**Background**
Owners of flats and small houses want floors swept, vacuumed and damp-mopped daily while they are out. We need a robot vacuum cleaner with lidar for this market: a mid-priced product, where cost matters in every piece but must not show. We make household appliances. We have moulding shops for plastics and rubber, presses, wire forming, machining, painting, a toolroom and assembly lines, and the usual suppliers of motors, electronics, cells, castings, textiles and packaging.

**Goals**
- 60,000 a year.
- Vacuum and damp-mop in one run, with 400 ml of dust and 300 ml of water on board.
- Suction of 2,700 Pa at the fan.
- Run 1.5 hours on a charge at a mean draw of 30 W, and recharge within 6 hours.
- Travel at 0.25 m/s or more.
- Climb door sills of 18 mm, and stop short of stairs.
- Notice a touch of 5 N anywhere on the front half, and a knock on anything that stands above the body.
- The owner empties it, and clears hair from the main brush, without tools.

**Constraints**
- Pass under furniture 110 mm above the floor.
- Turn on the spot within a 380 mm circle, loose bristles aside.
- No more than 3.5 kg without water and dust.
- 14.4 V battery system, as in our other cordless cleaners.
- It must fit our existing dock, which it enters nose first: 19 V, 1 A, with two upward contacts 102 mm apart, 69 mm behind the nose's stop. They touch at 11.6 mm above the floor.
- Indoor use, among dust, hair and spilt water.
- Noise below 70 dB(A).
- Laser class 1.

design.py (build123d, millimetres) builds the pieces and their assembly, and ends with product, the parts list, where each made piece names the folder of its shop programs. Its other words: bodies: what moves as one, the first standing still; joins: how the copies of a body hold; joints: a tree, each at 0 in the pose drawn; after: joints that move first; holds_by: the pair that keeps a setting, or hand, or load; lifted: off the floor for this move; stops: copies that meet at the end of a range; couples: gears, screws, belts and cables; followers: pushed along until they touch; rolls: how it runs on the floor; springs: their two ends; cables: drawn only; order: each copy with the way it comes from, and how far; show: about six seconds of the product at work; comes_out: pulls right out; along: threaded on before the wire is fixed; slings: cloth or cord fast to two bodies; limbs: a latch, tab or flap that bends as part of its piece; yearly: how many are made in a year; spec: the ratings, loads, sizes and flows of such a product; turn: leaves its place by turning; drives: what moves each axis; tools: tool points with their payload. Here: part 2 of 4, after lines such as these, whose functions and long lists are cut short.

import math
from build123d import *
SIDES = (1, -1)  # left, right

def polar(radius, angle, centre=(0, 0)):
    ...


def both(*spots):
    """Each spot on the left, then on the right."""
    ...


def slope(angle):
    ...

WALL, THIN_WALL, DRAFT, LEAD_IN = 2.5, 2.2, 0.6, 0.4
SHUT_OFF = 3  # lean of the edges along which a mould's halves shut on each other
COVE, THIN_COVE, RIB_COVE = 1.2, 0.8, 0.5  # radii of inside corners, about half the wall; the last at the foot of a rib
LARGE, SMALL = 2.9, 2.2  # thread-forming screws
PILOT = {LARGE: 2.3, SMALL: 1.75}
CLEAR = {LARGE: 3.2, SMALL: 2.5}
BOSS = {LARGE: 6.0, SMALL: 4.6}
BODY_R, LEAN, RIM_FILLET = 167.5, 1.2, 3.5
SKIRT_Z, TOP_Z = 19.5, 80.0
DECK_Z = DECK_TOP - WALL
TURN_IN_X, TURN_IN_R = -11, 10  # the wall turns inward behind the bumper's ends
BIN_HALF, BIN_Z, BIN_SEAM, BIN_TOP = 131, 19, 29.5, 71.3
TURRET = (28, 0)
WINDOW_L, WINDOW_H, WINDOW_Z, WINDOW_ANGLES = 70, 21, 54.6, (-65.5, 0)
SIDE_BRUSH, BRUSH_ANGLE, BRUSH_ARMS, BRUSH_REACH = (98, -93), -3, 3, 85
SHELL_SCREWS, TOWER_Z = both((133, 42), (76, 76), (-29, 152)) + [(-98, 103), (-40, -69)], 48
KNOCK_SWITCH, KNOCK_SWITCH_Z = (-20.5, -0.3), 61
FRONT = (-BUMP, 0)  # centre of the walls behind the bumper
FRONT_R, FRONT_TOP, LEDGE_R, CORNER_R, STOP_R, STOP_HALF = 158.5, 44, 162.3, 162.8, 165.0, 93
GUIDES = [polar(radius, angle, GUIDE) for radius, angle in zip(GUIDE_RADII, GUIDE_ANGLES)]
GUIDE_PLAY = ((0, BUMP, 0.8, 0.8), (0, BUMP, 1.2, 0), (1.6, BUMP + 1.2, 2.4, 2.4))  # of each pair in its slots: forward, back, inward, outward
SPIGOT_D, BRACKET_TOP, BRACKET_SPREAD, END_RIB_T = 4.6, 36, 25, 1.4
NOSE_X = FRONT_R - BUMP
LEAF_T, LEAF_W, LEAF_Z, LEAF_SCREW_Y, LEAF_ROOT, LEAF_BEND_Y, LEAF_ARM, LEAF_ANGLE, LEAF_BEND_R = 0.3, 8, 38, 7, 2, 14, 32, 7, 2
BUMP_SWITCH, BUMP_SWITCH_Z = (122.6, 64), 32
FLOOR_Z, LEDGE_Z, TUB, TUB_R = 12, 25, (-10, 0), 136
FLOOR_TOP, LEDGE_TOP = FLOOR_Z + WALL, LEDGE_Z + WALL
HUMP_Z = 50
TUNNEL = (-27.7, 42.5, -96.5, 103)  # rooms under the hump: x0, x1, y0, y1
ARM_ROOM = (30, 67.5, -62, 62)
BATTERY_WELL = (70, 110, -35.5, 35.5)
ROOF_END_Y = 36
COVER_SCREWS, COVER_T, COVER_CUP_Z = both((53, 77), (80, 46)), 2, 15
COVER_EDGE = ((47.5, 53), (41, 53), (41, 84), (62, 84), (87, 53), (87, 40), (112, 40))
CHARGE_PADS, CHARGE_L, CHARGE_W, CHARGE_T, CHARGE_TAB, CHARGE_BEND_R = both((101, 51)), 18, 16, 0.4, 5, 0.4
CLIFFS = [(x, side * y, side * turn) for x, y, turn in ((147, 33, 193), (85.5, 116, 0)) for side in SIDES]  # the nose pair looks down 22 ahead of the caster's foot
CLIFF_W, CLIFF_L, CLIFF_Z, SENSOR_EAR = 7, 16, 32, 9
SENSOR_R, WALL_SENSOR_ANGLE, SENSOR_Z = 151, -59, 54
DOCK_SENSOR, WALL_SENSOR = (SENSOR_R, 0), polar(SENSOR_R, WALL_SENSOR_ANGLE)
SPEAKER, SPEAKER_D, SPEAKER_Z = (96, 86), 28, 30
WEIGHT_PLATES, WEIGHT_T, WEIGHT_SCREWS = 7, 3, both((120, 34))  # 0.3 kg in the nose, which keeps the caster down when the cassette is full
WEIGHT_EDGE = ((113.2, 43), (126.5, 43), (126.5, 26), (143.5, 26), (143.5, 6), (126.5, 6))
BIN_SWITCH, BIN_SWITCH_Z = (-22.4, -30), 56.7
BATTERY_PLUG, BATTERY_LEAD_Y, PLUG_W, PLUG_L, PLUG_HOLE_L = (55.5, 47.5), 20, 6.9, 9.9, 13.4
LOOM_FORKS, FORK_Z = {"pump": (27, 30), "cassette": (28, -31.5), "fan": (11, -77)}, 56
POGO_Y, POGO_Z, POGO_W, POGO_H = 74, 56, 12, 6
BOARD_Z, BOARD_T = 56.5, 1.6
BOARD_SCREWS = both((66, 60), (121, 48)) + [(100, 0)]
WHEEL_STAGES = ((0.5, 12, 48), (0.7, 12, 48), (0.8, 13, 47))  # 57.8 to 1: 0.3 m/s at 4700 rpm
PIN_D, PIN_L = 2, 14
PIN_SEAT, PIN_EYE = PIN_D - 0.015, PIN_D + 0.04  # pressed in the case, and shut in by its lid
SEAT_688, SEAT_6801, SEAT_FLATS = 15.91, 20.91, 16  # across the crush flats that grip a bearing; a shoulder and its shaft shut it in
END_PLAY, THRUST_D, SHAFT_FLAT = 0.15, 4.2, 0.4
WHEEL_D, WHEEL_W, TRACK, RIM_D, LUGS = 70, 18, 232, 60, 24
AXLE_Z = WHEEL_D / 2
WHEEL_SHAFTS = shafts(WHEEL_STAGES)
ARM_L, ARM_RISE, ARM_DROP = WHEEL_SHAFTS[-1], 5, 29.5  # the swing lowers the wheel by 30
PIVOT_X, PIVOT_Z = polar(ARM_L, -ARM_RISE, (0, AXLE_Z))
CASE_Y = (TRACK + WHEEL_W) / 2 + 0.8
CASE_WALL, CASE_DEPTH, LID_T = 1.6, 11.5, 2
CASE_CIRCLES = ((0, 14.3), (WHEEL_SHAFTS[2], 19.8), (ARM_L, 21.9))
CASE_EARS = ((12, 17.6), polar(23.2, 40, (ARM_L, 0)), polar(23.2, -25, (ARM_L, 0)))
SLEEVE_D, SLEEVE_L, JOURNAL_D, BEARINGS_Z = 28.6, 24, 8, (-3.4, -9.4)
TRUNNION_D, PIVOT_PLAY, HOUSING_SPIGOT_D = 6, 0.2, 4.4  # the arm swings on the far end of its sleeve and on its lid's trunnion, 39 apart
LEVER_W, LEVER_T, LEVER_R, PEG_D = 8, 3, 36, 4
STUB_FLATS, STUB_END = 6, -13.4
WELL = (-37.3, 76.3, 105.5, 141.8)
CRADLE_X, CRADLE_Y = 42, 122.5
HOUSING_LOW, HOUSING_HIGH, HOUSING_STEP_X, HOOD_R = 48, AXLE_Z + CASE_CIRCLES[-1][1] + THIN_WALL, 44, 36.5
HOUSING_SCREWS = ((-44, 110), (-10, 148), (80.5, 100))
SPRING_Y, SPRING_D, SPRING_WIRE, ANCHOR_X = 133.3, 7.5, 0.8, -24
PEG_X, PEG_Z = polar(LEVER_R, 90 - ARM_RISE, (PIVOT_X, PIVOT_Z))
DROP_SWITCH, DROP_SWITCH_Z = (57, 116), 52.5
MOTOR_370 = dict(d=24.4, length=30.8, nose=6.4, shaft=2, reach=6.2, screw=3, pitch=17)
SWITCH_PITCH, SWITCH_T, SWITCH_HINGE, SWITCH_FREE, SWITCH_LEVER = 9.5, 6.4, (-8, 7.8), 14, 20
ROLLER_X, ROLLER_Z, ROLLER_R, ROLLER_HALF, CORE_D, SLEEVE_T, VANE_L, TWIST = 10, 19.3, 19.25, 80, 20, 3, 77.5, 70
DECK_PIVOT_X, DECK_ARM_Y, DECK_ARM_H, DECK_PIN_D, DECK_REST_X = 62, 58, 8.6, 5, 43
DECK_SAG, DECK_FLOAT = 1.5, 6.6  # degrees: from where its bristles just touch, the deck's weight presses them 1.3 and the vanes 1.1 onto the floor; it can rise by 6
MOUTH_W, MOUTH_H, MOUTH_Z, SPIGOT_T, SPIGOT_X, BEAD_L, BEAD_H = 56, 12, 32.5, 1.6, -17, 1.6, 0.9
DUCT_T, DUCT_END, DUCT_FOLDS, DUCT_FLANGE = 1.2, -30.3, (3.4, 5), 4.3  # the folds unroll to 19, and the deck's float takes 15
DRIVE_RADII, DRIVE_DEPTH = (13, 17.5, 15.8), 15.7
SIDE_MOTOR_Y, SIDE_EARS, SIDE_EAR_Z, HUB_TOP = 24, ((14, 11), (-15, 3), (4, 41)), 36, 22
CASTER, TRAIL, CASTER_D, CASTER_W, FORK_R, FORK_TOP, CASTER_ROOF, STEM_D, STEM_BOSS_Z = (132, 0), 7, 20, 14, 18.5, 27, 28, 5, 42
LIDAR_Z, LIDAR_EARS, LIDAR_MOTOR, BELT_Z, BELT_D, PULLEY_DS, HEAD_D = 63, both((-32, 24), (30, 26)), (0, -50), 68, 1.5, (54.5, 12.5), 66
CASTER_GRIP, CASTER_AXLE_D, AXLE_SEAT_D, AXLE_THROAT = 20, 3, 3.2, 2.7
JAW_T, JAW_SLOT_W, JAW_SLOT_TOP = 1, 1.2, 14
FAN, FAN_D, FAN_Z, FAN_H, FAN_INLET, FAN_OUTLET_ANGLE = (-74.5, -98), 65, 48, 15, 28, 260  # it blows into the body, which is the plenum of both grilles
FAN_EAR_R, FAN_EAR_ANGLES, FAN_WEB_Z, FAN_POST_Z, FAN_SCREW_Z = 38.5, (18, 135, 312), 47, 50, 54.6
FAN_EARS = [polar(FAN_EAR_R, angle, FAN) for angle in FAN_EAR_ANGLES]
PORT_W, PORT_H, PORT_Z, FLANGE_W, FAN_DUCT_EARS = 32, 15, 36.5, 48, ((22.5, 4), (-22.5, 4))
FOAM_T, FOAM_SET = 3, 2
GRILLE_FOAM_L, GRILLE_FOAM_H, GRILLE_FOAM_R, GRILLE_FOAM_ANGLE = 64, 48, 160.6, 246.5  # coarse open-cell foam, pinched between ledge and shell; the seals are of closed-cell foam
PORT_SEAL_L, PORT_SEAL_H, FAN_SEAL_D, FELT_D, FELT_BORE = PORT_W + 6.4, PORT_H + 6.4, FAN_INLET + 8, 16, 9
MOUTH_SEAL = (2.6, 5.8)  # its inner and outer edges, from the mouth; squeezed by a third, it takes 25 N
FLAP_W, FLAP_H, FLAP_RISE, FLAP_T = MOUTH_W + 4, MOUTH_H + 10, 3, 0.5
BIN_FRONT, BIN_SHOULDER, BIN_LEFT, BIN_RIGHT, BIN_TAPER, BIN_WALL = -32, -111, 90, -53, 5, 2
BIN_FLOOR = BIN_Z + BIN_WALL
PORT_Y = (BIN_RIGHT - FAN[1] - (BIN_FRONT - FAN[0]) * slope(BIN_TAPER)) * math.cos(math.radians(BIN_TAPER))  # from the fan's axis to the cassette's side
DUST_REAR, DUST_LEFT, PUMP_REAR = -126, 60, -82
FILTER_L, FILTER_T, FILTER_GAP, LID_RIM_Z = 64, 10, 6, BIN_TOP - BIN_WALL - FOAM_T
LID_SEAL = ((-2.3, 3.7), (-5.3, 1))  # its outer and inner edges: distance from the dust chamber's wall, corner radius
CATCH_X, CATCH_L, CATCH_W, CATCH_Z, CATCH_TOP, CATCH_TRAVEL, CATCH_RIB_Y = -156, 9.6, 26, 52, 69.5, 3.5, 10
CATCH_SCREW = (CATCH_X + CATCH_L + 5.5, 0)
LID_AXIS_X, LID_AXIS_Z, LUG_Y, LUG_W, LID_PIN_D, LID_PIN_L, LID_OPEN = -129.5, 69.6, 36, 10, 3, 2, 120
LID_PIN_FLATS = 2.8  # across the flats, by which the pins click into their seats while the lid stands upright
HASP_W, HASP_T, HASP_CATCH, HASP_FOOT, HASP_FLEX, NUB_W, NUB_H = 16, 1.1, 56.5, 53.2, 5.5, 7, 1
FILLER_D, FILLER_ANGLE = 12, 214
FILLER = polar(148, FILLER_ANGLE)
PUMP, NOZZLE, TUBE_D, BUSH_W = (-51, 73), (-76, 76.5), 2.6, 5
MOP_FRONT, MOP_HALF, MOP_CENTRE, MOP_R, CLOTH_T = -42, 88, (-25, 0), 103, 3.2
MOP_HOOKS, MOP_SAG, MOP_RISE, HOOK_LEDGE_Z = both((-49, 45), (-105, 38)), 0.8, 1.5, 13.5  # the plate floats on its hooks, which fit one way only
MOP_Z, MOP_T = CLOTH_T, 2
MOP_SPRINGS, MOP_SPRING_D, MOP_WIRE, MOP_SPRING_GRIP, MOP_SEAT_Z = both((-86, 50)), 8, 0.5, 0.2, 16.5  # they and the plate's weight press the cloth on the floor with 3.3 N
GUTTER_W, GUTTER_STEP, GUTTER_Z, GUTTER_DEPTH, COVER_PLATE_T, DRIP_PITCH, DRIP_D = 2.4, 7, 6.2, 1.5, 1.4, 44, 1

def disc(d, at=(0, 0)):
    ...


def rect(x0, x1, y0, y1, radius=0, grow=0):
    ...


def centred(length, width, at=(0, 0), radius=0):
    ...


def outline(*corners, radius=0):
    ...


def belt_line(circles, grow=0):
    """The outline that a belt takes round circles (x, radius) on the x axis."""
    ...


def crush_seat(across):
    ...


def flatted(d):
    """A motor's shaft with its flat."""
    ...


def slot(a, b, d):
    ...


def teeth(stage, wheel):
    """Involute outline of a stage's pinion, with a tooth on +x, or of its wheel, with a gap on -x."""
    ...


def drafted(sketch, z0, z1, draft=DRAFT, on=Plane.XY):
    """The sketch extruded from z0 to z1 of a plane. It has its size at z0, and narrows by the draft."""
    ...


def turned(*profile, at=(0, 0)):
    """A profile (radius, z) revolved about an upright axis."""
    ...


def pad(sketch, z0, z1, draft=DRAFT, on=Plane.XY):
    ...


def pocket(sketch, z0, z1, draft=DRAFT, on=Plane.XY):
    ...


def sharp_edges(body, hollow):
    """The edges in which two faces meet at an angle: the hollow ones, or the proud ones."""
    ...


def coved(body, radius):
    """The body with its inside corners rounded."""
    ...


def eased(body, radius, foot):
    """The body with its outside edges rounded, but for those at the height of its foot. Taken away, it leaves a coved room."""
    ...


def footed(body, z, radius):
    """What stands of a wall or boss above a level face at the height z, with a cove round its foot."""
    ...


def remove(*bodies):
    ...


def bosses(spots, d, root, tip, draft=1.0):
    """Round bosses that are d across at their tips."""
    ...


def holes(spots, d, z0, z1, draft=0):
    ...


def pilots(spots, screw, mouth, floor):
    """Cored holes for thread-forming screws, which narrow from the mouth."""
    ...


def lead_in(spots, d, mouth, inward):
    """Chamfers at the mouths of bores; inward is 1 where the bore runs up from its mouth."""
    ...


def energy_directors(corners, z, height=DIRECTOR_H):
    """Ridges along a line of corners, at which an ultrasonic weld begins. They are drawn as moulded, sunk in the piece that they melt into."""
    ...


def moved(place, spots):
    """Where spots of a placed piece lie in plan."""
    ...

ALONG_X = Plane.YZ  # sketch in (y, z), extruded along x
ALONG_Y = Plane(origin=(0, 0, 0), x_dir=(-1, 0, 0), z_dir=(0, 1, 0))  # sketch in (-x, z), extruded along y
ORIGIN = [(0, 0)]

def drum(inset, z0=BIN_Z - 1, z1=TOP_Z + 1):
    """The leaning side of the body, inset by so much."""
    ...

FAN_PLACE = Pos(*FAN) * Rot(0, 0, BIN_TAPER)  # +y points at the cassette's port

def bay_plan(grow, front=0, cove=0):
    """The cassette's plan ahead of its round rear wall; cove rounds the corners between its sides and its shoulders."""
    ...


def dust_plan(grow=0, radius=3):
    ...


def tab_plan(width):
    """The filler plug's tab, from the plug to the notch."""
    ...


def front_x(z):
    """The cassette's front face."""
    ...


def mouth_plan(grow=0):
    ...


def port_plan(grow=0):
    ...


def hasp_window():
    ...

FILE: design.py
def make_dust_lid():
    under, knuckle = BIN_TOP - BIN_WALL, BIN_TOP - LID_AXIS_Z
    inner = lambda z: -front_x(z) - 0.15
    pin = disc(LID_PIN_D, (-LID_AXIS_X, LID_AXIS_Z)) & centred(2 * LID_PIN_D, LID_PIN_FLATS, (-LID_AXIS_X, LID_AXIS_Z))
    with BuildPart() as lid:
        pad(dust_plan(-1.25), under, BIN_TOP, 0)
        pad(dust_plan(-5.1, 1.8) - dust_plan(-6.5, 1), under, LID_RIM_Z, 0)  # carries the seal, and holds the filter down
        for _, y in both((0, LUG_Y)):
            pad(disc(2 * knuckle, (-LID_AXIS_X, LID_AXIS_Z)) + rect(-LID_AXIS_X, -DUST_REAR - 2, under, BIN_TOP), y - LUG_W / 2, y + LUG_W / 2, 0, ALONG_Y)
            pad(pin, y - LUG_W / 2 - LID_PIN_L, y + LUG_W / 2 + LID_PIN_L, 0, ALONG_Y)
        # The hasp hangs down the front wall; a fingertip under its flared foot frees it and lifts the lid
        bend, foot = HASP_CATCH - 1.2, inner(HASP_FOOT) - 2.8
        hasp = outline((-BIN_FRONT + 4, BIN_TOP), (-BIN_FRONT + 4, under), (inner(under), under), (inner(bend), bend), (foot, HASP_FOOT), (foot - 0.9, HASP_FOOT + 0.8),
                       (inner(bend) - HASP_T, bend + 0.6), (inner(BIN_TOP) - HASP_T, BIN_TOP))
        add(drafted(hasp, -HASP_W, HASP_W, 0, ALONG_Y) & drafted(centred(2 * BODY_R, HASP_W), BIN_TOP, HASP_FOOT))
        remove(hasp_window())
    return lid.part


def make_lid_seal():
    with BuildPart() as seal:
        pad(dust_plan(*LID_SEAL[0]) - dust_plan(*LID_SEAL[1]), 0, FOAM_T, 0)
    return seal.part


def make_tube_bush():
    """The welded floor squeezes it into its seat, and onto the suction tube."""
    with BuildPart() as bush:
        pad(centred(BUSH_W + 0.5, BUSH_W + 0.5, radius=0.3) - disc(TUBE_D), 0, 3, 0)
    return bush.part


def make_catch():
    front = CATCH_X + CATCH_L
    with BuildPart() as catch:
        pad(rect(CATCH_X, front, -CATCH_W / 2, CATCH_W / 2), CATCH_Z, CATCH_TOP)
        pad(rect(-BODY_R + 1.2, CATCH_X + 2, -10, 10, 1), CATCH_Z, CATCH_Z + 3, 0)  # thumb ledge
        pad(rect(front - 1, CATCH_SCREW[0], -5, 5) - disc(BOSS[SMALL] + 0.7, CATCH_SCREW), CATCH_Z, CATCH_Z + 2, 0)  # fork under the stop screw's washer
        fillet(sharp_edges(catch.part, True).filter_by(Axis.Y), THIN_COVE)
        pad(rect(-BODY_R + 1.2, -BODY_R + 3.4, -10, 10, 1), CATCH_Z + 3, CATCH_Z + 5.5, 5)  # lip to pull on
        with Locations(*both((front, CATCH_RIB_Y))):
            pad(rect(-1, 0, -1.2, 1.2), CATCH_Z, CATCH_TOP, 0)  # lands that run on the guide ribs
        hook = outline((-CATCH_X - 0.2, CATCH_TOP), (-CATCH_X - 0.25, DECK_Z - 0.8), (-CATCH_X - 1.2, DECK_Z - 0.8), (-CATCH_X - 4.6, BIN_TOP), (-CATCH_X - 4.65, CATCH_TOP))
        add(drafted(hook, -9, 9, 0, ALONG_Y) & drafted(centred(4 * BODY_R, 16), CATCH_TOP, DECK_Z))
        # Three pockets; the middle one keeps the spring upright
        remove(eased(drafted(rect(CATCH_X + 1.4, front - 1.4, -3.4, 3.4), CATCH_Z, CATCH_TOP - 1.5), THIN_COVE, CATCH_Z))
        for side in SIDES:
            remove(eased(drafted(rect(CATCH_X + 1.6, front - 1.6, side * 4.6, side * (CATCH_W / 2 - 1.6)), CATCH_Z, CATCH_TOP - 1.5), THIN_COVE, CATCH_Z))
    return catch.part


def make_filler_plug():
    r, seat = FILLER_D / 2, BIN_TOP - BIN_WALL - 1
    neck = (r + 0.2, seat), (r + 0.2, seat - 2), (r + 0.6, seat - 2.3), (r + 0.6, seat - 2.8)  # squeezed by an eighth, with a bead under the roof
    with BuildPart() as plug:
        add(turned((0, BIN_TOP - 0.1), (r + 3, BIN_TOP - 0.1), (r + 3, seat), *neck, (r - 0.4, seat - 4), (r - 1.5, seat - 4), (r - 1.3, seat), (0, seat)))
        pad(Pos(-FILLER[0], -FILLER[1]) * tab_plan(8.4), BIN_TOP - 1.5, BIN_TOP - 0.1, 0)
        holes(ORIGIN, 1, seat, BIN_TOP)  # lets air in as the pump draws water
    return plug.part


def make_inlet_flap():
    with BuildPart() as flap:
        pad(centred(FLAP_W, FLAP_H, (0, FLAP_RISE), 2), 0, FLAP_T, 0)
    return flap.part


def mop_plan(grow=0):
    return disc(2 * (MOP_R + grow), MOP_CENTRE) & rect(-BODY_R, MOP_FRONT + grow, -MOP_HALF - grow, MOP_HALF + grow)


SNAP_W, HOOK_BARB, MOP_BARB, MOP_CATCH = 8, 0.8, 0.55, HOOK_LEDGE_Z + MOP_SAG  # the mop's four arms let go at 20 to 30 N
MOP_HOOK_PLACES = [Pos(x, y) * Rot(0, 0, math.copysign(90, -y)) for x, y in MOP_HOOKS]
MOP_TOP, MOP_RIM = MOP_Z + MOP_T, FLOOR_Z - MOP_RISE
DRIPS = both(*((NOZZLE[0] + 2 * GUTTER_STEP, k * DRIP_PITCH) for k in (0.5, 1.5)))


def snap_arm(root, catch, thickness, barb):
    """An upright, tapered arm, before its window is cut; the barb points to -x, and hooks over an edge on x = 0 at the height catch."""
    profile = outline((barb, root), (barb, catch + 1.1), (-0.3, catch + 3), (-1.1, catch + 3), (-thickness, root))
    return drafted(profile, -SNAP_W, SNAP_W, 0, ALONG_Y) & drafted(centred(10, SNAP_W + 0.4), root, catch + 4, SHUT_OFF)


def snap_window(z0, catch, ramp):
    """The window through which the mould's core forms the arm's face and the underside of its barb: square, or a ramp on which it lets go."""
    face, back = 0.18 - (catch - z0) * slope(DRAFT), -0.8 - (catch + 2 - z0) * slope(SHUT_OFF)
    under = outline((-0.18, z0), (-face, catch - face * slope(ramp)), (2, catch + 2 * slope(ramp)), (2, z0))
    return drafted(rect(back, 2, -SNAP_W / 2 - 0.35, SNAP_W / 2 + 0.35), z0, catch + 2, SHUT_OFF) & drafted(under, -SNAP_W, SNAP_W, 0, ALONG_Y)


def gutter_plan(grow=0):
    """A channel from under the nozzle to the middle, which forks twice, so that the way to each drip hole is the same."""
    (x, inlet), step, pitch = NOZZLE, GUTTER_STEP, DRIP_PITCH
    runs = [(x, x, 0, inlet), (x, x + step, 0, 0), (x + step, x + step, -pitch, pitch)]
    for side in SIDES:
        runs += [(x + step, x + 2 * step, side * pitch, side * pitch), (x + 2 * step, x + 2 * step, side * pitch / 2, side * 1.5 * pitch)]
    return Sketch() + [rect(*run, grow=GUTTER_W / 2 + grow) for run in runs]


def gutter_bed():
    return rect(NOZZLE[0], DRIPS[0][0], DRIPS[-1][1], NOZZLE[1], 2, GUTTER_W / 2 + 2.2)


def make_mop_plate():
    seam = [tuple(edge.position_at(0))[:2] for edge in gutter_plan(1).wire().order_edges()]
    grip = (MOP_SPRING_D + MOP_SPRING_GRIP) / 2 - MOP_WIRE
    with BuildPart() as plate:
        pad(mop_plan(), MOP_Z, MOP_RIM)
        remove(eased(drafted(mop_plan(-1.8), MOP_TOP, MOP_RIM, -DRAFT), MOP_T / 2, MOP_RIM))
        pad(gutter_bed(), MOP_TOP, GUTTER_Z, 0)
        with Locations(*MOP_HOOK_PLACES):
            add(snap_arm(MOP_TOP, MOP_CATCH, 1.35, MOP_BARB))
        pocket(gutter_plan(), GUTTER_Z - GUTTER_DEPTH, GUTTER_Z, 0)
        fillet(sharp_edges(plate.part, True).filter_by(Plane.XY).filter_by(lambda edge: edge.length > 2), RIB_COVE)
        energy_directors(seam + seam[:1], GUTTER_Z, 0.3)
        holes(DRIPS, DRIP_D, MOP_Z, GUTTER_Z)
        with Locations(*MOP_SPRINGS):  # spigots onto which the springs' end coils are pushed
            add(turned((grip - 1.4, MOP_TOP), (grip, MOP_TOP), (grip, MOP_TOP + 1.5), (grip - LEAD_IN, MOP_TOP + 2.5), (grip - 1.4, MOP_TOP + 2.5)))
        with Locations(*MOP_HOOK_PLACES):
            remove(snap_window(MOP_Z, MOP_CATCH, ramp=45))
    return plate.part


def make_gutter_cover():
    """It shuts the channel, in which its tongue locates it, and has a funnel under the nozzle."""
    top = GUTTER_Z + COVER_PLATE_T
    with BuildPart() as cover:
        pad(gutter_bed() + disc(9.6, NOZZLE), GUTTER_Z, top, 0)
        pad(gutter_plan(-0.1), GUTTER_Z - 0.3, GUTTER_Z, 0)
        pad(disc(9.4, NOZZLE) - disc(7, NOZZLE), top, MOP_RIM, 0)
        holes([NOZZLE], GUTTER_W, GUTTER_Z - 1, top)
    return cover.part


def make_mop_cloth():
    with BuildPart() as cloth:
        pad(mop_plan(1), 0, CLOTH_T, 0)
    return cloth.part


# The chassis
CLIFF_PLACES = [Pos(x, y, CLIFF_Z) * Rot(0, 0, turn) for x, y, turn in CLIFFS]
BUMP_SWITCH_PLACES = [Pos(*BUMP_SWITCH, BUMP_SWITCH_Z) * Rot(0, 0, -90), Pos(BUMP_SWITCH[0], -BUMP_SWITCH[1], BUMP_SWITCH_Z + SWITCH_T) * Rot(0, 0, 90) * Rot(180, 0, 0)]
DROP_SWITCH_PLACES = [Pos(*DROP_SWITCH, DROP_SWITCH_Z), Pos(DROP_SWITCH[0], -DROP_SWITCH[1], DROP_SWITCH_Z + SWITCH_T) * Rot(180, 0, 0)]
BIN_SWITCH_PLACE = Pos(*BIN_SWITCH, BIN_SWITCH_Z) * Rot(0, 0, 90)
KNOCK_SWITCH_PLACE = Pos(*KNOCK_SWITCH, KNOCK_SWITCH_Z) * Rot(0, 0, -90)
SWITCH_HOLES = [(side * SWITCH_PITCH / 2, 0) for side in SIDES]
CLIFF_SCREWS = [moved(place, [(SENSOR_EAR, 0)])[0] for place in CLIFF_PLACES]
BUMP_SWITCH_SCREWS = [spot for place in BUMP_SWITCH_PLACES for spot in moved(place, SWITCH_HOLES)]
DROP_SWITCH_SCREWS = [moved(place, SWITCH_HOLES) for place in DROP_SWITCH_PLACES]
BIN_SWITCH_SCREWS, KNOCK_SWITCH_SCREWS = moved(BIN_SWITCH_PLACE, SWITCH_HOLES), moved(KNOCK_SWITCH_PLACE, SWITCH_HOLES)
DOCK_SCREW, WALL_SENSOR_SCREW = polar(-SENSOR_EAR, 0, DOCK_SENSOR), polar(-SENSOR_EAR, WALL_SENSOR_ANGLE, WALL_SENSOR)
SIDE_SCREWS, LIDAR_SCREWS, FAN_DUCT_SCREWS = moved(Pos(*SIDE_BRUSH), SIDE_EARS), moved(Pos(*TURRET), LIDAR_EARS), moved(FAN_PLACE, FAN_DUCT_EARS)
FAN_DUCT_Z = PORT_Z - PORT_H / 2 - 2
CHARGE_SLOTS = [(x + end * (CHARGE_L - CHARGE_T) / 2, y) for x, y in CHARGE_PADS for end in SIDES]
STEM_WAIST = (CASTER_ROOF + STEM_BOSS_Z) / 2
WEIGHT_Z = CASTER_ROOF + WALL
SPEAKER_HOLES = [polar(6, 60 * k, SPEAKER) for k in range(6)]


def brush_recess(rise):
    inward = rise * slope(22.5)
    return turned((0, 0), (18 + LEDGE_Z + rise + inward, 0), (18 + inward, LEDGE_Z + rise), (0, LEDGE_Z + rise), at=SIDE_BRUSH)


def beneath(rise):
    """All that lies under the tub, whose underside is taken so much higher: the chamfered floor with its recesses for side brush and caster."""
    far, inward, step = 2 * BODY_R, rise * slope(22.5), LEDGE_Z - FLOOR_Z
    tub = turned((0, -20), (far, -20), (far, LEDGE_Z + rise), (TUB_R + step - inward, LEDGE_Z + rise), (TUB_R - inward, FLOOR_Z + rise), (0, FLOOR_Z + rise), at=TUB)
    rooms = tub, brush_recess(rise), drafted(disc(2 * (FORK_R + 1.3 + rise), CASTER), 0, CASTER_ROOF + rise)
    return Part() + [room if rise else eased(room, COVE, 0) for room in rooms]


def pin_slot(side, grow=0):
    return rect(DECK_PIVOT_X - DECK_PIN_D / 2 - 0.3, DECK_PIVOT_X + DECK_PIN_D / 2 + 0.3, side * (ARM_ROOM[3] - 1), side * (ARM_ROOM[3] + 5), grow=grow)


def hump(grow, z0=FLOOR_Z):
    """The rooms of brush deck and battery, and the slots of the deck's pins, grown by so much."""
    plans = [rect(*TUNNEL, grow=grow) + rect(*ARM_ROOM, grow=grow), rect(*BATTERY_WELL, grow=grow)]
    return [drafted(plan, z0, HUMP_Z + grow) for plan in plans] + [drafted(pin_slot(side, grow), z0, ROLLER_Z + DECK_PIN_D / 2 + 0.15 + grow) for side in SIDES]


def hump_rooms():
    """The same rooms with their corners coved. The roller's motor stands up through an opening in the tunnel's roof."""
    z0 = FLOOR_Z - 1
    tunnel, battery, *slots = hump(0, z0)
    opening = drafted(rect(*TUNNEL[:2], ROOF_END_Y - 0.6, TUNNEL[3]), z0, HUMP_Z + WALL + 2 * COVE)
    return [eased(room, COVE, z0) for room in (tunnel + opening, battery)] + slots


def bay_room():
    return drafted(bay_plan(0.4, 1.1), FLOOR_TOP, TOP_Z + 20, -DRAFT)


def well_plan(side, grow=0):
    x0, x1, y0, y1 = WELL
    return rect(x0, x1, side * y0, side * y1, grow=grow) & disc(2 * (CORNER_R - WALL + 0.3 + grow), FRONT)


def motor_pocket(side, grow=0):
    return rect(CRADLE_X + WALL, WELL[1], side * WELL[2], side * (CRADLE_Y - WALL), grow=grow)


def wheel_room(side, grow=0):
    """Plan of the room of wheel and arm: the well less the motor's pocket."""
    return well_plan(side, grow) - rect(CRADLE_X + grow, WELL[1] + 10, side * (WELL[2] - 10), side * (CRADLE_Y - grow))


def housing_ears(side, width):
    """Strips from a wheel housing's screws to its wall."""
    x0, x1, y0, y1 = WELL
    return Sketch() + [slot((x, side * y), (min(max(x, x0 + 2), x1 - 2), side * min(max(y, y0 + 2), y1 - 2)), width) for x, y in HOUSING_SCREWS]


def cradles(side):
    """The arm's two bearings, and between them the wall that its sleeve passes with room to spare."""
    sleeve = SLEEVE_D - 2 * (CASE_Y - WELL[2]) * slope(DRAFT)
    bores = ((sleeve + PIVOT_PLAY, WELL[2] - 4, WELL[2] + 1), (SLEEVE_D + 0.5, WELL[2] + 1, CRADLE_Y + 1.5), (TRUNNION_D + PIVOT_PLAY, WELL[3] - 1, WELL[3] + WALL + 1))
    return [drafted(disc(d, (-PIVOT_X, PIVOT_Z)), side * y0, side * y1, 0, ALONG_Y) for d, y0, y1 in bores]


def guide_slots():
    """The slots of the bumper's spigots. Those about which it rocks bear only outward, so that the spigot which slides carries no side load."""
    r, slots = SPIGOT_D / 2, []
    for k, (x, y) in enumerate(GUIDES):
        (forward, back, inward, outward), side = GUIDE_PLAY[k // 2], SIDES[k % 2]
        slots.append(rect(x - back - r, x + forward + r, y - side * (inward + r + 0.15), y + side * (outward + r + 0.15), r - 0.1))
    return slots


def chassis_notches():
    """Openings that run out at the tops of walls: wheel housing, cassette switch, lid's latch, pump contacts, fan duct, bumper brackets, cliff sensors."""
    wall = BIN_FRONT + 1, BIN_FRONT + 7
    housing = drafted(rect(TUNNEL[0] - 4, TUNNEL[1] + 4, TUNNEL[3] - 0.4, WELL[2] + 2), PIVOT_Z, TOP_Z + 20, -SHUT_OFF)
    plans = [(rect(*wall, BIN_SWITCH[1] - 13, 0), BIN_SWITCH_Z - 1), (rect(*wall, -HASP_W / 2 - 1.5, HASP_W / 2 + 1.5), HUMP_Z + WALL),
             (rect(*wall, POGO_Y - POGO_W / 2, POGO_Y + POGO_W / 2), POGO_Z - POGO_H / 2),
             (FAN_PLACE * rect(-FLANGE_W / 2 - 0.2, FLANGE_W / 2 + 0.2, PORT_Y - 6, PORT_Y + 1), BIN_FLOOR + 2)]
    plans += [(rect(x - 8, x + 22, y - math.copysign(3.6, y), y + math.copysign(7 + abs(y) / 11, y)), LEDGE_TOP) for x, y in GUIDES[:4]]
    plans += [(Pos(x, y) * Rot(0, 0, turn) * rect(-8, 0, -CLIFF_L / 2 - 0.6, CLIFF_L / 2 + 0.6), LEDGE_TOP) for x, y, turn in CLIFFS[:2]]
    return [housing] + [drafted(plan, z, TOP_Z + 20, -DRAFT) for plan, z in plans]


def chassis_windows():
    """The dirt duct's window with the seat of its flange, and the pilot holes of the bumper's springs."""
    duct = drafted(mouth_plan(SPIGOT_T + DUCT_T), TUNNEL[0] + 2, -BODY_R - 40, 0, ALONG_X)
    duct += drafted(mouth_plan(DUCT_FLANGE + 0.1), DUCT_END + DUCT_T / 2, DUCT_END - 2, 0, ALONG_X)
    return [duct] + [drafted(disc(PILOT[SMALL] + 0.1, (side * LEAF_SCREW_Y, LEAF_Z)), NOSE_X + 2, NOSE_X - 7, DRAFT, ALONG_X) for side in SIDES]


def make_chassis():
    short = [(both(*HOUSING_SCREWS), LARGE, PIVOT_Z, 8), (FAN_DUCT_SCREWS, SMALL, FAN_DUCT_Z, 6), (CLIFF_SCREWS, SMALL, CLIFF_Z, 5.8), (BUMP_SWITCH_SCREWS, SMALL, BUMP_SWITCH_Z, 14), (SIDE_SCREWS, SMALL, SIDE_EAR_Z, 9),
             (WEIGHT_SCREWS, LARGE, WEIGHT_Z, 11.6)]
    roof = [(LIDAR_SCREWS, LARGE, LIDAR_Z), (BIN_SWITCH_SCREWS, SMALL, BIN_SWITCH_Z), (KNOCK_SWITCH_SCREWS, SMALL, KNOCK_SWITCH_Z), (BOARD_SCREWS[:2] + BOARD_SCREWS[4:], SMALL, BOARD_Z)]
    tall = [(FAN_EARS, SMALL, FAN_SCREW_Z), (BOARD_SCREWS[2:4], SMALL, BOARD_Z), ([DOCK_SCREW], SMALL, SENSOR_Z)]
    with BuildPart() as chassis:
        # Tub, with the bay of the cassette and the hump over brush deck and battery
        tunnel, battery, *slots = hump(WALL)
        webs = [drafted(rect(x, wall, y - 1.8, y + 1.8), FAN_WEB_Z, FLOOR_Z, -DRAFT) for (x, y), wall in zip(FAN_EARS, (TUNNEL[0] - 1, BIN_SHOULDER + 2))]  # from two of the fan's posts to the walls beside them
        add(coved(beneath(WALL) + drafted(bay_plan(3.5, 1.3), FLOOR_Z, TOP_Z) + eased(tunnel + battery, COVE + WALL, FLOOR_Z) + webs, COVE))
        add(slots)
        # Ledge on which the bumper rides, and the wall behind it
        rear = rect(-BODY_R, TURN_IN_X - TURN_IN_R - 2, -BODY_R, BODY_R) + disc(2 * (FRONT_R - WALL - 0.6), FRONT)
        ledge = [disc(2 * r, FRONT) & rect(-2, BODY_R, -half, half) for r, half in ((LEDGE_R, BODY_R), (STOP_R, STOP_HALF))]  # its wider part stops the bumper
        add(drafted(rear + ledge, FLOOR_Z, TOP_Z, 0) & eased(drum(WALL + 0.4, 0, DECK_Z), COVE, 0), mode=Mode.INTERSECT)
        front = (disc(2 * FRONT_R, FRONT) - disc(2 * (FRONT_R - WALL), FRONT)) & rect(WELL[1] + 2 * WALL, BODY_R, -BODY_R, BODY_R)
        add(footed(drafted(front, LEDGE_TOP, FRONT_TOP), LEDGE_TOP, COVE))
        pad(rect(NOSE_X - 2.4, NOSE_X + 0.1, -LEAF_BEND_Y, LEAF_BEND_Y) + [rect(NOSE_X - 9, NOSE_X - 1, side * (LEAF_SCREW_Y - 2.2), side * (LEAF_SCREW_Y + 2.2)) for side in SIDES], LEDGE_TOP, FRONT_TOP - 0.5)
        pad(rect(NOSE_X - 1, NOSE_X + 1.2, -LEAF_BEND_Y, LEAF_BEND_Y), LEDGE_TOP, LEAF_Z - LEAF_W / 2 - 0.1)  # keeps the bumper's springs from turning
        # Coamings of the wheels
        for side in SIDES:
            add(footed(drafted(well_plan(side, WALL), FLOOR_Z, PIVOT_Z), FLOOR_TOP, COVE))
        # Towers of the shell's screws, and the bosses of all that is screwed on
        bosses(SHELL_SCREWS, 10.4, FLOOR_Z, TOWER_Z, DRAFT)
        for spots, screw, z, _ in short:
            bosses(spots, BOSS[screw], FLOOR_Z, z, DRAFT)
        for spots, screw, z in roof:
            bosses(spots, BOSS[screw], HUMP_Z + 1, z)
        for spots, screw, z in tall[1:]:
            bosses(spots, BOSS[screw] + 0.8, FLOOR_Z, z)
        bosses(FAN_EARS, 6.8, FLOOR_Z, FAN_POST_Z)
        bosses(FAN_EARS, BOSS[SMALL], FAN_POST_Z, FAN_SCREW_Z, DRAFT)  # spigots through the grommets, on which the screws clamp
        bosses([(x, y + side * 3) for x, y in LOOM_FORKS.values() for side in SIDES], 2.4, HUMP_Z + 1, FORK_Z + 3)
        for side in SIDES:
            pad(housing_ears(side, 3.4), PIVOT_Z, FLOOR_Z, -DRAFT)
        bosses(COVER_SCREWS, 13.4, FLOOR_Z, COVER_CUP_Z + 2)
        bosses(COVER_SCREWS, BOSS[LARGE], COVER_CUP_Z, COVER_CUP_Z + 10)
        bosses([CASTER], STEM_D + 4.6, CASTER_ROOF, STEM_BOSS_Z)
        add(footed(drafted(disc(SPEAKER_D + 1, SPEAKER) - disc(SPEAKER_D - 3.4, SPEAKER), FLOOR_Z, SPEAKER_Z), FLOOR_TOP, COVE))
        remove(beneath(0), eased(bay_room(), COVE, TOP_Z + 20))
        remove(drafted(bay_plan(0.4, 1.1), FLOOR_Z - 1, FLOOR_TOP, 0) + bay_room() - drafted(disc(2 * TUB_R + 2, TUB), 0, TOP_Z + 20, 0))
        runner = footed(drafted(rect(-125, BIN_FRONT + 2, -0.9, 0.9), FLOOR_TOP, BIN_Z - 0.05), FLOOR_TOP, THIN_COVE)
        with Locations(*both((0, 30)), (0, 62)):
            add(runner)  # runners of the cassette
        with Locations((BIN_FRONT - 12, BIN_LEFT), (BIN_SHOULDER + 12, BIN_LEFT)):
            pad(outline((-8, 0.7), (-3, 0.05), (3, 0.05), (3, 1.5), (-8, 1.5)), FLOOR_TOP, PORT_Z)  # pads that hold it against the port's seal
        bosses([NOZZLE], 8, FLOOR_TOP, BIN_Z - 0.5)
        bosses(MOP_SPRINGS, MOP_SPRING_D + 5, FLOOR_TOP, BIN_Z - 0.5, 5)  # seats of the mop's springs
        bosses(both(HOUSING_SCREWS[1]), BOSS[LARGE] - 0.4, LEDGE_Z + 1, PIVOT_Z - 9.2)  # covers the tip of a screw in the ledge
        remove(*hump_rooms())
        for side in SIDES:
            add(drafted(motor_pocket(side, WALL - 0.25), PIVOT_Z, FLOOR_Z + 0.5) - brush_recess(0))
            for plan, draft in ((wheel_room(side), DRAFT), (motor_pocket(side), -DRAFT)):
                remove(eased(drafted(plan, FLOOR_Z - 1, PIVOT_Z + 1, draft), THIN_COVE, FLOOR_Z - 1))
            remove(*cradles(side))
        remove(*chassis_notches(), *chassis_windows())
        bosses(both(*HOUSING_SCREWS[1:]), HOUSING_SPIGOT_D - 0.2, PIVOT_Z, PIVOT_Z + 1, 6)  # spigots that locate the wheel housings
        # Holes
        holes(both(*HOUSING_SCREWS[1:]), PILOT[LARGE] + 0.1, PIVOT_Z, PIVOT_Z + 1)
        holes(SHELL_SCREWS, 6.4, TOWER_Z - WALL, FLOOR_Z - 1, -DRAFT)
        holes(SHELL_SCREWS, CLEAR[LARGE], TOWER_Z - WALL, TOWER_Z)
        for spots, screw, z, depth in short:
            pilots(spots, screw, z, z - depth)
            holes(spots, BOSS[screw] - 2.4, z - depth - 1.2, FLOOR_Z - 1, -1)
        for spots, screw, z in roof + tall:
            pilots(spots, screw, z, z - 11)
        for spots, screw, z in tall[1:]:
            holes(spots, BOSS[screw] - 2, z - 13, FLOOR_Z - 1, -1)
        holes(FAN_EARS, 4, FAN_SCREW_Z - 13, FLOOR_Z - 1, -1)
        pocket(centred(PLUG_W + 0.3, PLUG_HOLE_L, BATTERY_PLUG), HUMP_Z - 1, HUMP_Z + WALL, 0)
        pocket(centred(8, 10, (BATTERY_WELL[0] - 1, BATTERY_LEAD_Y)), FLOOR_Z - 1, HUMP_Z - 2)  # the battery's lead comes out with it
        holes(COVER_SCREWS, 9.6, COVER_CUP_Z, FLOOR_Z - 1, -1)
        pilots(COVER_SCREWS, LARGE, COVER_CUP_Z, COVER_CUP_Z + 8.8)
        for end in (CASTER_ROOF, STEM_BOSS_Z):
            holes([CASTER], STEM_D + 0.25, STEM_WAIST, end, -DRAFT)
        lead_in([CASTER], STEM_D + 0.4, CASTER_ROOF, 1)
        holes(SPEAKER_HOLES, 2.5, FLOOR_Z - 1, SPEAKER_Z)
        holes([SIDE_BRUSH], 10, LEDGE_Z, LEDGE_TOP + 1)
        holes([NOZZLE], 5, FLOOR_Z - 1, BIN_Z, -DRAFT)
        pocket(Sketch() + guide_slots(), LEDGE_Z - 1, LEDGE_TOP + 1, 0)
        with Locations(*(Pos(x, y) * Rot(0, 0, turn) for x, y, turn in CLIFFS)):
            pocket(centred(CLIFF_W + 0.6, CLIFF_L + 0.6), FLOOR_Z - 1, CLIFF_Z, -DRAFT)
        with Locations(*CHARGE_SLOTS):
            pocket(centred(1.2, CHARGE_TAB + 0.6), FLOOR_Z - 1, FLOOR_TOP + 1, 0)
        with Locations(*MOP_HOOK_PLACES):
            pocket(rect(0, 3, -SNAP_W / 2 - 0.1, SNAP_W / 2 + 0.1), FLOOR_Z - 1, FLOOR_TOP + 1, 0)
            pocket(rect(-2, 0, -SNAP_W / 2 - 0.1, SNAP_W / 2 + 0.1), HOOK_LEDGE_Z, FLOOR_TOP + 1, 0)
        holes(MOP_SPRINGS, MOP_SPRING_D + 1, MOP_SEAT_Z, FLOOR_Z - 1, -5)
    return chassis.part

def make_bottom_cover():
    z0, rest = FLOOR_Z - COVER_T, ROLLER_Z - DECK_ARM_H / 2 - (DECK_PIVOT_X - DECK_REST_X) * slope(DECK_SAG)
    with BuildPart() as cover:
        pad(outline(*COVER_EDGE, *((x, -y) for x, y in COVER_EDGE[::-1]), radius=2), FLOOR_Z, z0, 2)
        bosses(COVER_SCREWS, 9.2, FLOOR_Z, COVER_CUP_Z)
        holes(COVER_SCREWS, 6.2, COVER_CUP_Z - 1.8, z0, -1)
        holes(COVER_SCREWS, CLEAR[LARGE], z0, COVER_CUP_Z)
        for side in SIDES:
            pad(centred(3, 3.6, (DECK_PIVOT_X, side * (ARM_ROOM[3] + 2.4))), FLOOR_Z, ROLLER_Z - DECK_PIN_D / 2 - 0.1)  # shuts the slot of the deck's pin
            pad(rect(DECK_REST_X, DECK_REST_X + 1.6, side * (DECK_ARM_Y - 3.5), side * (DECK_ARM_Y + 3.4)), FLOOR_Z, rest)  # stops the deck's arm when the robot is lifted
    return cover.part


def weight_corners():
    return [*WEIGHT_EDGE, *((x, -y) for x, y in WEIGHT_EDGE[::-1])]


def make_weight_plate():
    """Its fork goes round the caster's boss."""
    with BuildPart() as plate:
        pad(outline(*weight_corners(), radius=WEIGHT_T / 2), 0, WEIGHT_T, 0)
        holes(WEIGHT_SCREWS, CLEAR[LARGE], 0, WEIGHT_T)
    return plate.part


def charge_strip(folded):
    """The charging pad, with its face on z = 0. Its two tabs go up through the floor and are folded outward."""
    t, r, x, top, tip = CHARGE_T, CHARGE_BEND_R, CHARGE_L / 2, CHARGE_T + WALL, 2.5
    with BuildPart() as strip:
        with BuildSketch(Plane.XZ):
            with BuildLine():
                if folded:
                    FilletPolyline((0, t / 2), (x - t / 2, t / 2), (x - t / 2, top + t / 2), (x + r + tip, top + t / 2), radius=r + t / 2)
                else:
                    FilletPolyline((0, t / 2), (x - t / 2, t / 2), (x - t / 2, top - r + (r + t / 2) * math.pi / 2 + tip), radius=r + t / 2)
                mirror(about=Plane.YZ)
                offset(amount=t / 2, side=Side.BOTH, kind=Kind.INTERSECTION)
            make_face()
        extrude(amount=CHARGE_TAB / 2, both=True)
        pad(centred(CHARGE_L - 2 * (r + t) - 1, CHARGE_W, radius=1.5), 0, t, 0)
    return strip.part


def make_charging_pad():
    return charge_strip(True)


def axle_seat(side):
    """A seat in the fork's cheek, open below by a throat through which the axle snaps in and out."""
    z, throat = CASTER_D / 2, AXLE_THROAT / 2
    plan = disc(AXLE_SEAT_D, (TRAIL, z)) + outline((TRAIL - throat, z), (TRAIL + throat, z), (TRAIL + throat, z - 1.6), (TRAIL + 2.2, 4), (TRAIL - 1.8, 4), (TRAIL - throat, z - 1.6))
    return drafted(plan, 0, side * 3 * FORK_R, 0, ALONG_Y)


def make_caster_fork():
    cheek, roof = CASTER_W / 2 + 0.4, FORK_TOP - THIN_WALL
    with BuildPart() as fork:
        bowl = turned((0, FORK_TOP), (FORK_R, FORK_TOP), (FORK_R - 0.2, 15), (FORK_R - 1.5, 10), (FORK_R - 4.5, 5.5), (0, 5.5))
        add(bowl)
        cheeks = [rect(-2 * FORK_R, 2 * FORK_R, side * (cheek + 0.15), side * (CASTER_GRIP / 2 - 0.06)) for side in SIDES]
        pocket(disc(3 * FORK_R) - cheeks, 5, CASTER_D / 2 + 3)
        room = drafted(disc(2 * FORK_R - 4.2) + rect(-FORK_R - 3, 0, -cheek - 1, cheek + 1) - cheeks, 5, roof)
        room -= drafted(disc(STEM_D + 3.6), CASTER_D + 0.6, roof, -1)  # boss of the stem
        remove(eased(room, THIN_WALL / 2, 5))
        pocket(outline((-4, 5), (-FORK_R - 1, 22), (-FORK_R - 1, 5)), -FORK_R - 1, FORK_R + 1, 0, ALONG_Y)  # ramp that leads up a step of 20
        holes(ORIGIN, STEM_D, CASTER_D, FORK_TOP)
        remove(axle_seat(-1), axle_seat(1))
        # A slot ahead of each seat leaves a jaw that springs aside for the axle; the solid side behind takes the knocks
        back = TRAIL - AXLE_SEAT_D / 2 - JAW_T
        front, lean = back - JAW_SLOT_W, (JAW_SLOT_TOP - 4) * slope(DRAFT)
        pocket(outline((back, JAW_SLOT_TOP), (front, JAW_SLOT_TOP), (front - lean, 4), (back + lean, 4), radius=0.5), -CASTER_GRIP / 2 - 1, CASTER_GRIP / 2 + 1, 0, ALONG_Y)
    return fork.part


def make_caster_roller():
    r, half, bore = CASTER_D / 2, CASTER_W / 2, CASTER_AXLE_D / 2 - 0.04
    with BuildPart() as roller:
        with BuildSketch(Plane.XZ):
            with BuildLine():
                Polyline((r - 1.2, half - 0.4), (r - 3, half - 0.4), (r - 3.2, 1), (3.6, 1), (3.4, half), (bore + 0.3, half), (bore, half - 0.3), (bore, 0))
                TangentArc((r, 0), (r - 1.2, half - 0.4), tangent=(0, 1))
                mirror(about=Plane.XZ)
            make_face()
        revolve(axis=Axis.Z)
    return roller.part


STEM_Z, CLIP_Z, CLIP_GROOVE_D, CLIP_GROOVE_W = CASTER_D + 1, STEM_BOSS_Z + 0.1, 4, 1.4  # groove for an O-ring 4 x 1, which springs out above the boss: the caster pulls out by hand


def stem_profile():
    r, top = STEM_D / 2, CLIP_Z + 3.2
    return (0, STEM_Z), (r - 0.4, STEM_Z), (r + 0.04, STEM_Z + 0.6), (r + 0.04, FORK_TOP), (4.5, FORK_TOP), (4.5, CASTER_ROOF), (r, CASTER_ROOF), (r, top - 0.5), (r - 0.5, top), (0, top)


def make_caster_stem():
    with BuildPart() as stem:
        add(turned(*stem_profile()))
        pocket(disc(2 * STEM_D) - disc(CLIP_GROOVE_D), CLIP_Z, CLIP_Z + CLIP_GROOVE_W, 0)
    return stem.part


def make_fan_duct():
    """Origin on the fan's axis; the snout runs along +y to the cassette's port."""
    top, face, half = FAN_Z - FOAM_SET, PORT_Y - FOAM_SET, PORT_W / 2 + 2.2
    with BuildPart() as duct:
        pad(disc(2 * half) + rect(-half, half, 0, face - 1), FAN_DUCT_Z, top)
        pad(rect(-FLANGE_W / 2, FLANGE_W / 2, face - 2.6, face), FAN_DUCT_Z, DECK_Z - 1)
        fillet(sharp_edges(duct.part, True), COVE)
        pad(rect(-FLANGE_W / 2, FLANGE_W / 2, face - 2.6, face), FAN_DUCT_Z, BIN_FLOOR + 2.2)
        pad(slot(*FAN_DUCT_EARS[::-1], 6), FAN_DUCT_Z, FAN_DUCT_Z + 2, 0)
        holes(FAN_DUCT_EARS, CLEAR[SMALL], FAN_DUCT_Z, FAN_DUCT_Z + 2)
        remove(fan_duct_bore())
        holes(ORIGIN, FAN_INLET, PORT_Z, top)
    return duct.part


def fan_duct_bore():
    return drafted(port_plan(), PORT_Y, -PORT_W / 2 - 1, DRAFT, ALONG_Y) & drafted(disc(PORT_W + 0.1) + rect(-PORT_W / 2 - 0.05, PORT_W / 2 + 0.05, 0, 60), 0, TOP_Z, 0)


def make_port_seal():
    with BuildPart() as seal:
        pad(centred(PORT_SEAL_L, PORT_SEAL_H, radius=4) - centred(PORT_W, PORT_H, radius=2), 0, FOAM_T, 0)
    return seal.part


def make_mouth_seal():
    with BuildPart() as seal:
        pad(Pos(0, -MOUTH_Z) * (mouth_plan(MOUTH_SEAL[1]) - mouth_plan(MOUTH_SEAL[0])), 0, FOAM_T, 0)
    return seal.part


def make_fan_seal():
    with BuildPart() as seal:
        pad(disc(FAN_SEAL_D) - disc(FAN_INLET), 0, FOAM_T, 0)
    return seal.part


def make_grille_foam():
    with BuildPart() as foam:
        pad(centred(GRILLE_FOAM_L, GRILLE_FOAM_H, radius=1), 0, FOAM_T, 0)
    return foam.part


def make_felt_washer():
    with BuildPart() as felt:
        pad(disc(FELT_D) - disc(FELT_BORE), 0, LEDGE_Z - HUB_TOP, 0)
    return felt.part


# Wheel modules. An arm's pieces have the motor's axis as z, pointing outward, and the axle on +x.
PLANE_1, PLANE_2 = (2.1, 6.1), (7, 11)  # the two planes in which the wheel's gears mesh
PIN_Z = CASE_DEPTH + 1.4 - PIN_L
IDLER_SPOTS = [(s, 0) for s in WHEEL_SHAFTS[1:3]]
AXLE = (ARM_L, 0)
STOP_X = PIVOT_X - (HOUSING_HIGH - PIVOT_Z) * slope(ARM_DROP - ARM_RISE) - LEVER_W / 2 / math.cos(math.radians(ARM_DROP - ARM_RISE))


def housing_body(side, grow, z0=PIVOT_Z):
    """A low box over the motor, a higher one over the gearcase and a hood over the tyre; with grow = 0 their inside."""
    plan, (x0, _, y0, y1) = well_plan(side, grow), WELL
    low = drafted(plan, z0, HOUSING_LOW - THIN_WALL + grow)
    high = drafted(plan & rect(-BODY_R, HOUSING_STEP_X + grow, -BODY_R, BODY_R), z0, HOUSING_HIGH - THIN_WALL + grow)
    hood = drafted(rect(x0, -x0, side * y0, side * (CASE_Y + 0.9), grow=grow), z0, TOP_Z) & drafted(disc(2 * (HOOD_R + grow), (0, AXLE_Z)), -BODY_R, BODY_R, 0, ALONG_Y)
    return low + high + hood


def lever_opening(side):
    """The lever swings in it and stops at its rear edge."""
    z = HOUSING_LOW - THIN_WALL - 1
    return drafted(rect(STOP_X + (HOUSING_HIGH - z) * slope(SHUT_OFF), PEG_X + 5.5, side * (CASE_Y - 0.8), side * (WELL[3] + 8)), z, TOP_Z + 20, -SHUT_OFF)


def make_wheel_housing(side):
    screws, switch = [(x, side * y) for x, y in HOUSING_SCREWS], DROP_SWITCH_SCREWS[SIDES.index(side)]
    sensor = [WALL_SENSOR_SCREW] if side < 0 else []
    with BuildPart() as housing:
        add(eased(coved(housing_body(side, THIN_WALL), THIN_WALL / 2), THIN_COVE + THIN_WALL, PIVOT_Z))
        pad(housing_ears(side, 7.4), PIVOT_Z, PIVOT_Z + WALL, 0)
        pad(disc(2 * WALL, (WELL[1] + 1, side * WELL[2])), PIVOT_Z + 1, PIVOT_Z + 10)  # stiffens the root of the front ear
        wall = drafted(rect(CRADLE_X, WELL[1] + 1, side * (CRADLE_Y - WALL), side * CRADLE_Y), HOUSING_HIGH, PIVOT_Z)  # the arm's collar bears on it
        remove(eased(housing_body(side, 0) - wall, THIN_COVE, PIVOT_Z))
        for y, foot, top in ((WELL[2], HOUSING_LOW - 4, HOUSING_LOW + 6), (CRADLE_Y, HOUSING_LOW - 1, DROP_SWITCH_Z - 0.3)):
            pad(rect(HOUSING_STEP_X, WELL[1], side * (y - 2), side * y), foot, top)  # rib over a cradle
        remove(*cradles(side), lever_opening(side))
        bosses([(ANCHOR_X, side * SPRING_Y)], PEG_D - 0.2, HOUSING_HIGH - 1, DECK_Z - 0.5, DRAFT)  # ends just under the shell, so that the spring's hook stays on
        pad(centred(7, 1.8, (ANCHOR_X - 3.5, side * SPRING_Y)), HOUSING_HIGH - 1, PEG_Z - 1.5)  # gusset of the spring's post
        bosses(switch, BOSS[SMALL], HOUSING_LOW - 1, DROP_SWITCH_Z)
        if sensor:
            flange = WINDOW_Z - WINDOW_H / 2 - 2.5
            remove(drafted(disc(4 * BODY_R), flange, HOUSING_LOW, 0) - drafted(disc(2 * (CORNER_R - 1), FRONT), flange, HOUSING_LOW))  # clear of the side window as the bumper rocks
            bosses(sensor, BOSS[SMALL], HOUSING_LOW - 1, SENSOR_Z)
            pilots(sensor, SMALL, SENSOR_Z, HOUSING_LOW)
        pilots(switch, SMALL, SENSOR_Z, HOUSING_LOW - THIN_WALL - 0.5)
        holes(screws, CLEAR[LARGE], PIVOT_Z, PIVOT_Z + WALL)
        holes(screws[1:], HOUSING_SPIGOT_D + 0.1, PIVOT_Z, PIVOT_Z + 1.1)  # take the chassis's spigots
    return housing.part


def motor_holes(motor, z0, z1, place=Pos()):
    holes(moved(place, ORIGIN), motor["nose"] + 0.2, z0, z1)
    holes(moved(place, both((0, motor["pitch"] / 2))), motor["screw"] + 0.2, z0, z1)


def make_arm_case(side):
    ears = [(x, side * y) for x, y in CASE_EARS]
    with BuildPart() as case:
        pad(belt_line(CASE_CIRCLES), 0, CASE_DEPTH)
        with Locations(*ears):
            pad(disc(BOSS[SMALL] + 0.3), 0, CASE_DEPTH)
        pad(slot((0, 0), (0, side * LEVER_R), LEVER_W), 0, LEVER_T, 0)
        bosses([(0, side * LEVER_R)], PEG_D - 0.1, LEVER_T, CASE_DEPTH, DRAFT)
        bosses([AXLE], 20, 0, BEARINGS_Z[1], DRAFT)
        fillet(sharp_edges(case.part, True), THIN_COVE)
        remove(eased(drafted(belt_line(CASE_CIRCLES, -1.85), CASE_WALL, CASE_DEPTH, -DRAFT), THIN_COVE, CASE_DEPTH))
        # The sleeve round the motor is the arm's journal
        pad(disc(SLEEVE_D), 0, -SLEEVE_L)
        pad(disc(SLEEVE_D + 2.4), 0, CRADLE_Y + PIVOT_PLAY - CASE_Y)
        bosses(IDLER_SPOTS, 5, 0, PIN_Z - 1.2, 0)
        remove(eased(drafted(disc(MOTOR_370["d"] + 0.3), 0, -SLEEVE_L, -DRAFT), THIN_COVE, -SLEEVE_L))
        motor_holes(MOTOR_370, 0, CASE_WALL)
        holes(IDLER_SPOTS, PIN_SEAT, PIN_Z, CASE_WALL)
        pilots(ears, SMALL, CASE_DEPTH, 2)
        # Seats of two bearings 688, with a shoulder between them
        holes([AXLE], 13.6, BEARINGS_Z[1], CASE_WALL)
        with Locations(*((*AXLE, z) for z in BEARINGS_Z)):
            pocket(crush_seat(SEAT_688), 0, 5, 0)
        lead_in([AXLE], SEAT_688, CASE_WALL, -1)
        lead_in([AXLE], SEAT_688, BEARINGS_Z[1], 1)
        lead_in(IDLER_SPOTS, PIN_SEAT, CASE_WALL, -1)
    return case.part


def thrust_eyes(spots, lid, gear, pin):
    """A lid's eyes for the gears' pins, in bosses that hold the gears' gated faces off it."""
    face = gear + END_PLAY
    bosses(spots, THRUST_D, lid, face, 0)
    holes(spots, PIN_EYE, face, pin + PIN_L + 0.2)
    lead_in(spots, PIN_EYE, face, 1)


def make_arm_lid(side):
    ears, top, shoulder = [(x, side * y) for x, y in CASE_EARS], CASE_DEPTH + LID_T, WELL[3] - CASE_Y - PIVOT_PLAY
    with BuildPart() as lid:
        pad(belt_line(CASE_CIRCLES, -0.1) + [disc(BOSS[SMALL], ear) for ear in ears], CASE_DEPTH, top, 0)
        pad((belt_line(CASE_CIRCLES, -1.85) - belt_line(CASE_CIRCLES, -3.1)) & rect(-20, WHEEL_SHAFTS[1] + 7, -30, 30), CASE_DEPTH, CASE_DEPTH - 1.2, 0)  # locating lips
        pad((belt_line(CASE_CIRCLES, -1.85) - belt_line(CASE_CIRCLES, -3.1)) & rect(ARM_L - 8, 2 * ARM_L, -30, 30), CASE_DEPTH, CASE_DEPTH - 1.2, 0)
        bosses(IDLER_SPOTS, 4.4, top, top + 1, 10)
        pad(disc(TRUNNION_D + 2.4), top, shoulder, 0)  # trunnion, with a shoulder that bears on the well's outer wall
        pad(disc(TRUNNION_D), shoulder, shoulder + WALL + PIVOT_PLAY, 0)
        holes(ORIGIN, 3, top, shoulder + 2 * WALL, -DRAFT)
        bosses(ORIGIN, 2.6, CASE_DEPTH, MOTOR_370["reach"] + 0.5)  # keeps the pinion on its shaft
        pad(disc(9, AXLE) - disc(6, AXLE), CASE_DEPTH, CASE_DEPTH - 1.2, 0)
        thrust_eyes(IDLER_SPOTS, CASE_DEPTH, PLANE_2[1], PIN_Z)
        holes(ears, CLEAR[SMALL], CASE_DEPTH, top)
    return lid.part


def gear_wheel(stage, z0, z1, hub):
    """A toothed rim on a web that is relieved from both sides."""
    pad(teeth(stage, True), z0, z1, 0)
    relief = disc(stage[0] * (stage[2] - 3) - 3.6) - disc(hub)
    pocket(relief, z0, z0 + 0.8, 5)
    pocket(relief, z1, z1 - 0.8, 5)


def motor_pinion(stage, motor, z0, z1):
    with BuildPart() as pinion:
        pad(teeth(stage, False), z0, z1, 0)
        pocket(flatted(motor["shaft"] - 0.06), z0, z1, 0)
        lead_in(ORIGIN, motor["shaft"] - 0.06, z0, 1)
    return pinion.part


def make_wheel_pinion():
    return motor_pinion(WHEEL_STAGES[0], MOTOR_370, PLANE_1[0] - 0.1, MOTOR_370["reach"])


def make_first_gear():
    with BuildPart() as gear:
        gear_wheel(WHEEL_STAGES[0], PLANE_1[0], PLANE_1[1] - 0.5, 11)
        pad(teeth(WHEEL_STAGES[1], False), PLANE_1[1] - 0.5, PLANE_2[1], 0)
        pad(disc(4.5), CASE_WALL + END_PLAY, PLANE_2[1], 0)
        holes(ORIGIN, PIN_D + 0.15, 0, CASE_DEPTH)
    return gear.part


def make_second_gear():
    with BuildPart() as gear:
        gear_wheel(WHEEL_STAGES[1], *PLANE_2, 13.4)
        pad(teeth(WHEEL_STAGES[2], False), PLANE_1[0] - 0.1, PLANE_2[0], 0)
        pad(disc(4.5), CASE_WALL + END_PLAY, PLANE_2[1], 0)
        holes(ORIGIN, PIN_D + 0.15, 0, CASE_DEPTH)
    return gear.part


def stub_plan(grow=0):
    return disc(JOURNAL_D - 0.2 + 2 * grow) & centred(2 * JOURNAL_D, STUB_FLATS + 2 * grow)


def make_axle_gear():
    with BuildPart() as gear:
        gear_wheel(WHEEL_STAGES[2], PLANE_1[0], PLANE_1[1] + 0.4, 10.4)
        pad(disc(10.4), PLANE_1[0], CASE_WALL, 5)
        pad(disc(JOURNAL_D + 0.08), CASE_WALL, BEARINGS_Z[1], 0)  # without draft, so that it is tight in both bearings
        chamfer(gear.edges().sort_by(Axis.Z)[0], 0.12)
        pad(stub_plan(), BEARINGS_Z[1], STUB_END)  # two flats drive the hub, which is screwed against its end and leaves the bearings free
        pilots(ORIGIN, LARGE, STUB_END, -3)
        holes(ORIGIN, 3.6, -3, CASE_DEPTH, -DRAFT)
    return gear.part


TYRE_Z = (TRACK / 2 - WHEEL_W / 2 - CASE_Y, TRACK / 2 + WHEEL_W / 2 - CASE_Y)
WEB_Z = STUB_END - 2


def make_wheel_hub():
    (z0, z1), r = TYRE_Z, RIM_D / 2
    with BuildPart() as hub:
        add(turned((0, WEB_Z), (r - 2.2, WEB_Z), (r - 2, z0), (r - 0.1, z0), (r, WEB_Z), (r - 0.2, z1), (r - 1.9, z1), (r - 2.1, STUB_END), (0, STUB_END)))
        bosses(ORIGIN, 10.4, STUB_END, BEARINGS_Z[1] - 2 * END_PLAY)
        with PolarLocations(0, 6):
            pad(rect(4.5, r - 1.5, -0.7, 0.7), STUB_END, STUB_END + 2.8, 0)
        fillet(sharp_edges(hub.part, True), THIN_COVE)
        pad(disc(RIM_D + 1.6) - disc(RIM_D - 1), WEB_Z, WEB_Z + 2, 0)  # bead that keys the tyre
        pocket(stub_plan(0.05), STUB_END, BEARINGS_Z[1], -DRAFT)
        holes(ORIGIN, CLEAR[LARGE], z0, STUB_END)
    return hub.part


def make_tyre():
    (z0, z1), r, lug = TYRE_Z, WHEEL_D / 2, 2
    middle = (z0 + z1) / 2
    with BuildPart() as tyre:
        pad(disc(WHEEL_D) - disc(RIM_D - 1), z0, z1, 0)
        chamfer(tyre.edges().filter_by(GeomType.CIRCLE).group_by(SortBy.RADIUS)[-1], 0.8)
        remove(make_wheel_hub())
        for turn, end in ((180 / LUGS, z0), (0, z1)):
            with PolarLocations(0, LUGS, turn):
                pocket(outline((r - lug, -1.5), (r + 1, -2.2), (r + 1, 2.2), (r - lug, 1.5)), middle, end, 0)
    return tyre.part


def make_coil_spring(d, wire, length):
    with BuildPart() as spring:
        pad(disc(d) - disc(d - 2 * wire), 0, length, 0)
    return spring.part


# Brush deck. Its gearcase has the roller's axis as z, pointing left, and x pointing back.
DRIVE_PLANE_1, DRIVE_PLANE_2 = (6.5, 10.5), (11.5, 15)
DRIVE_BEARING_Z, DRIVE_PIN_Z = 1, DRIVE_DEPTH + 1.4 - PIN_L
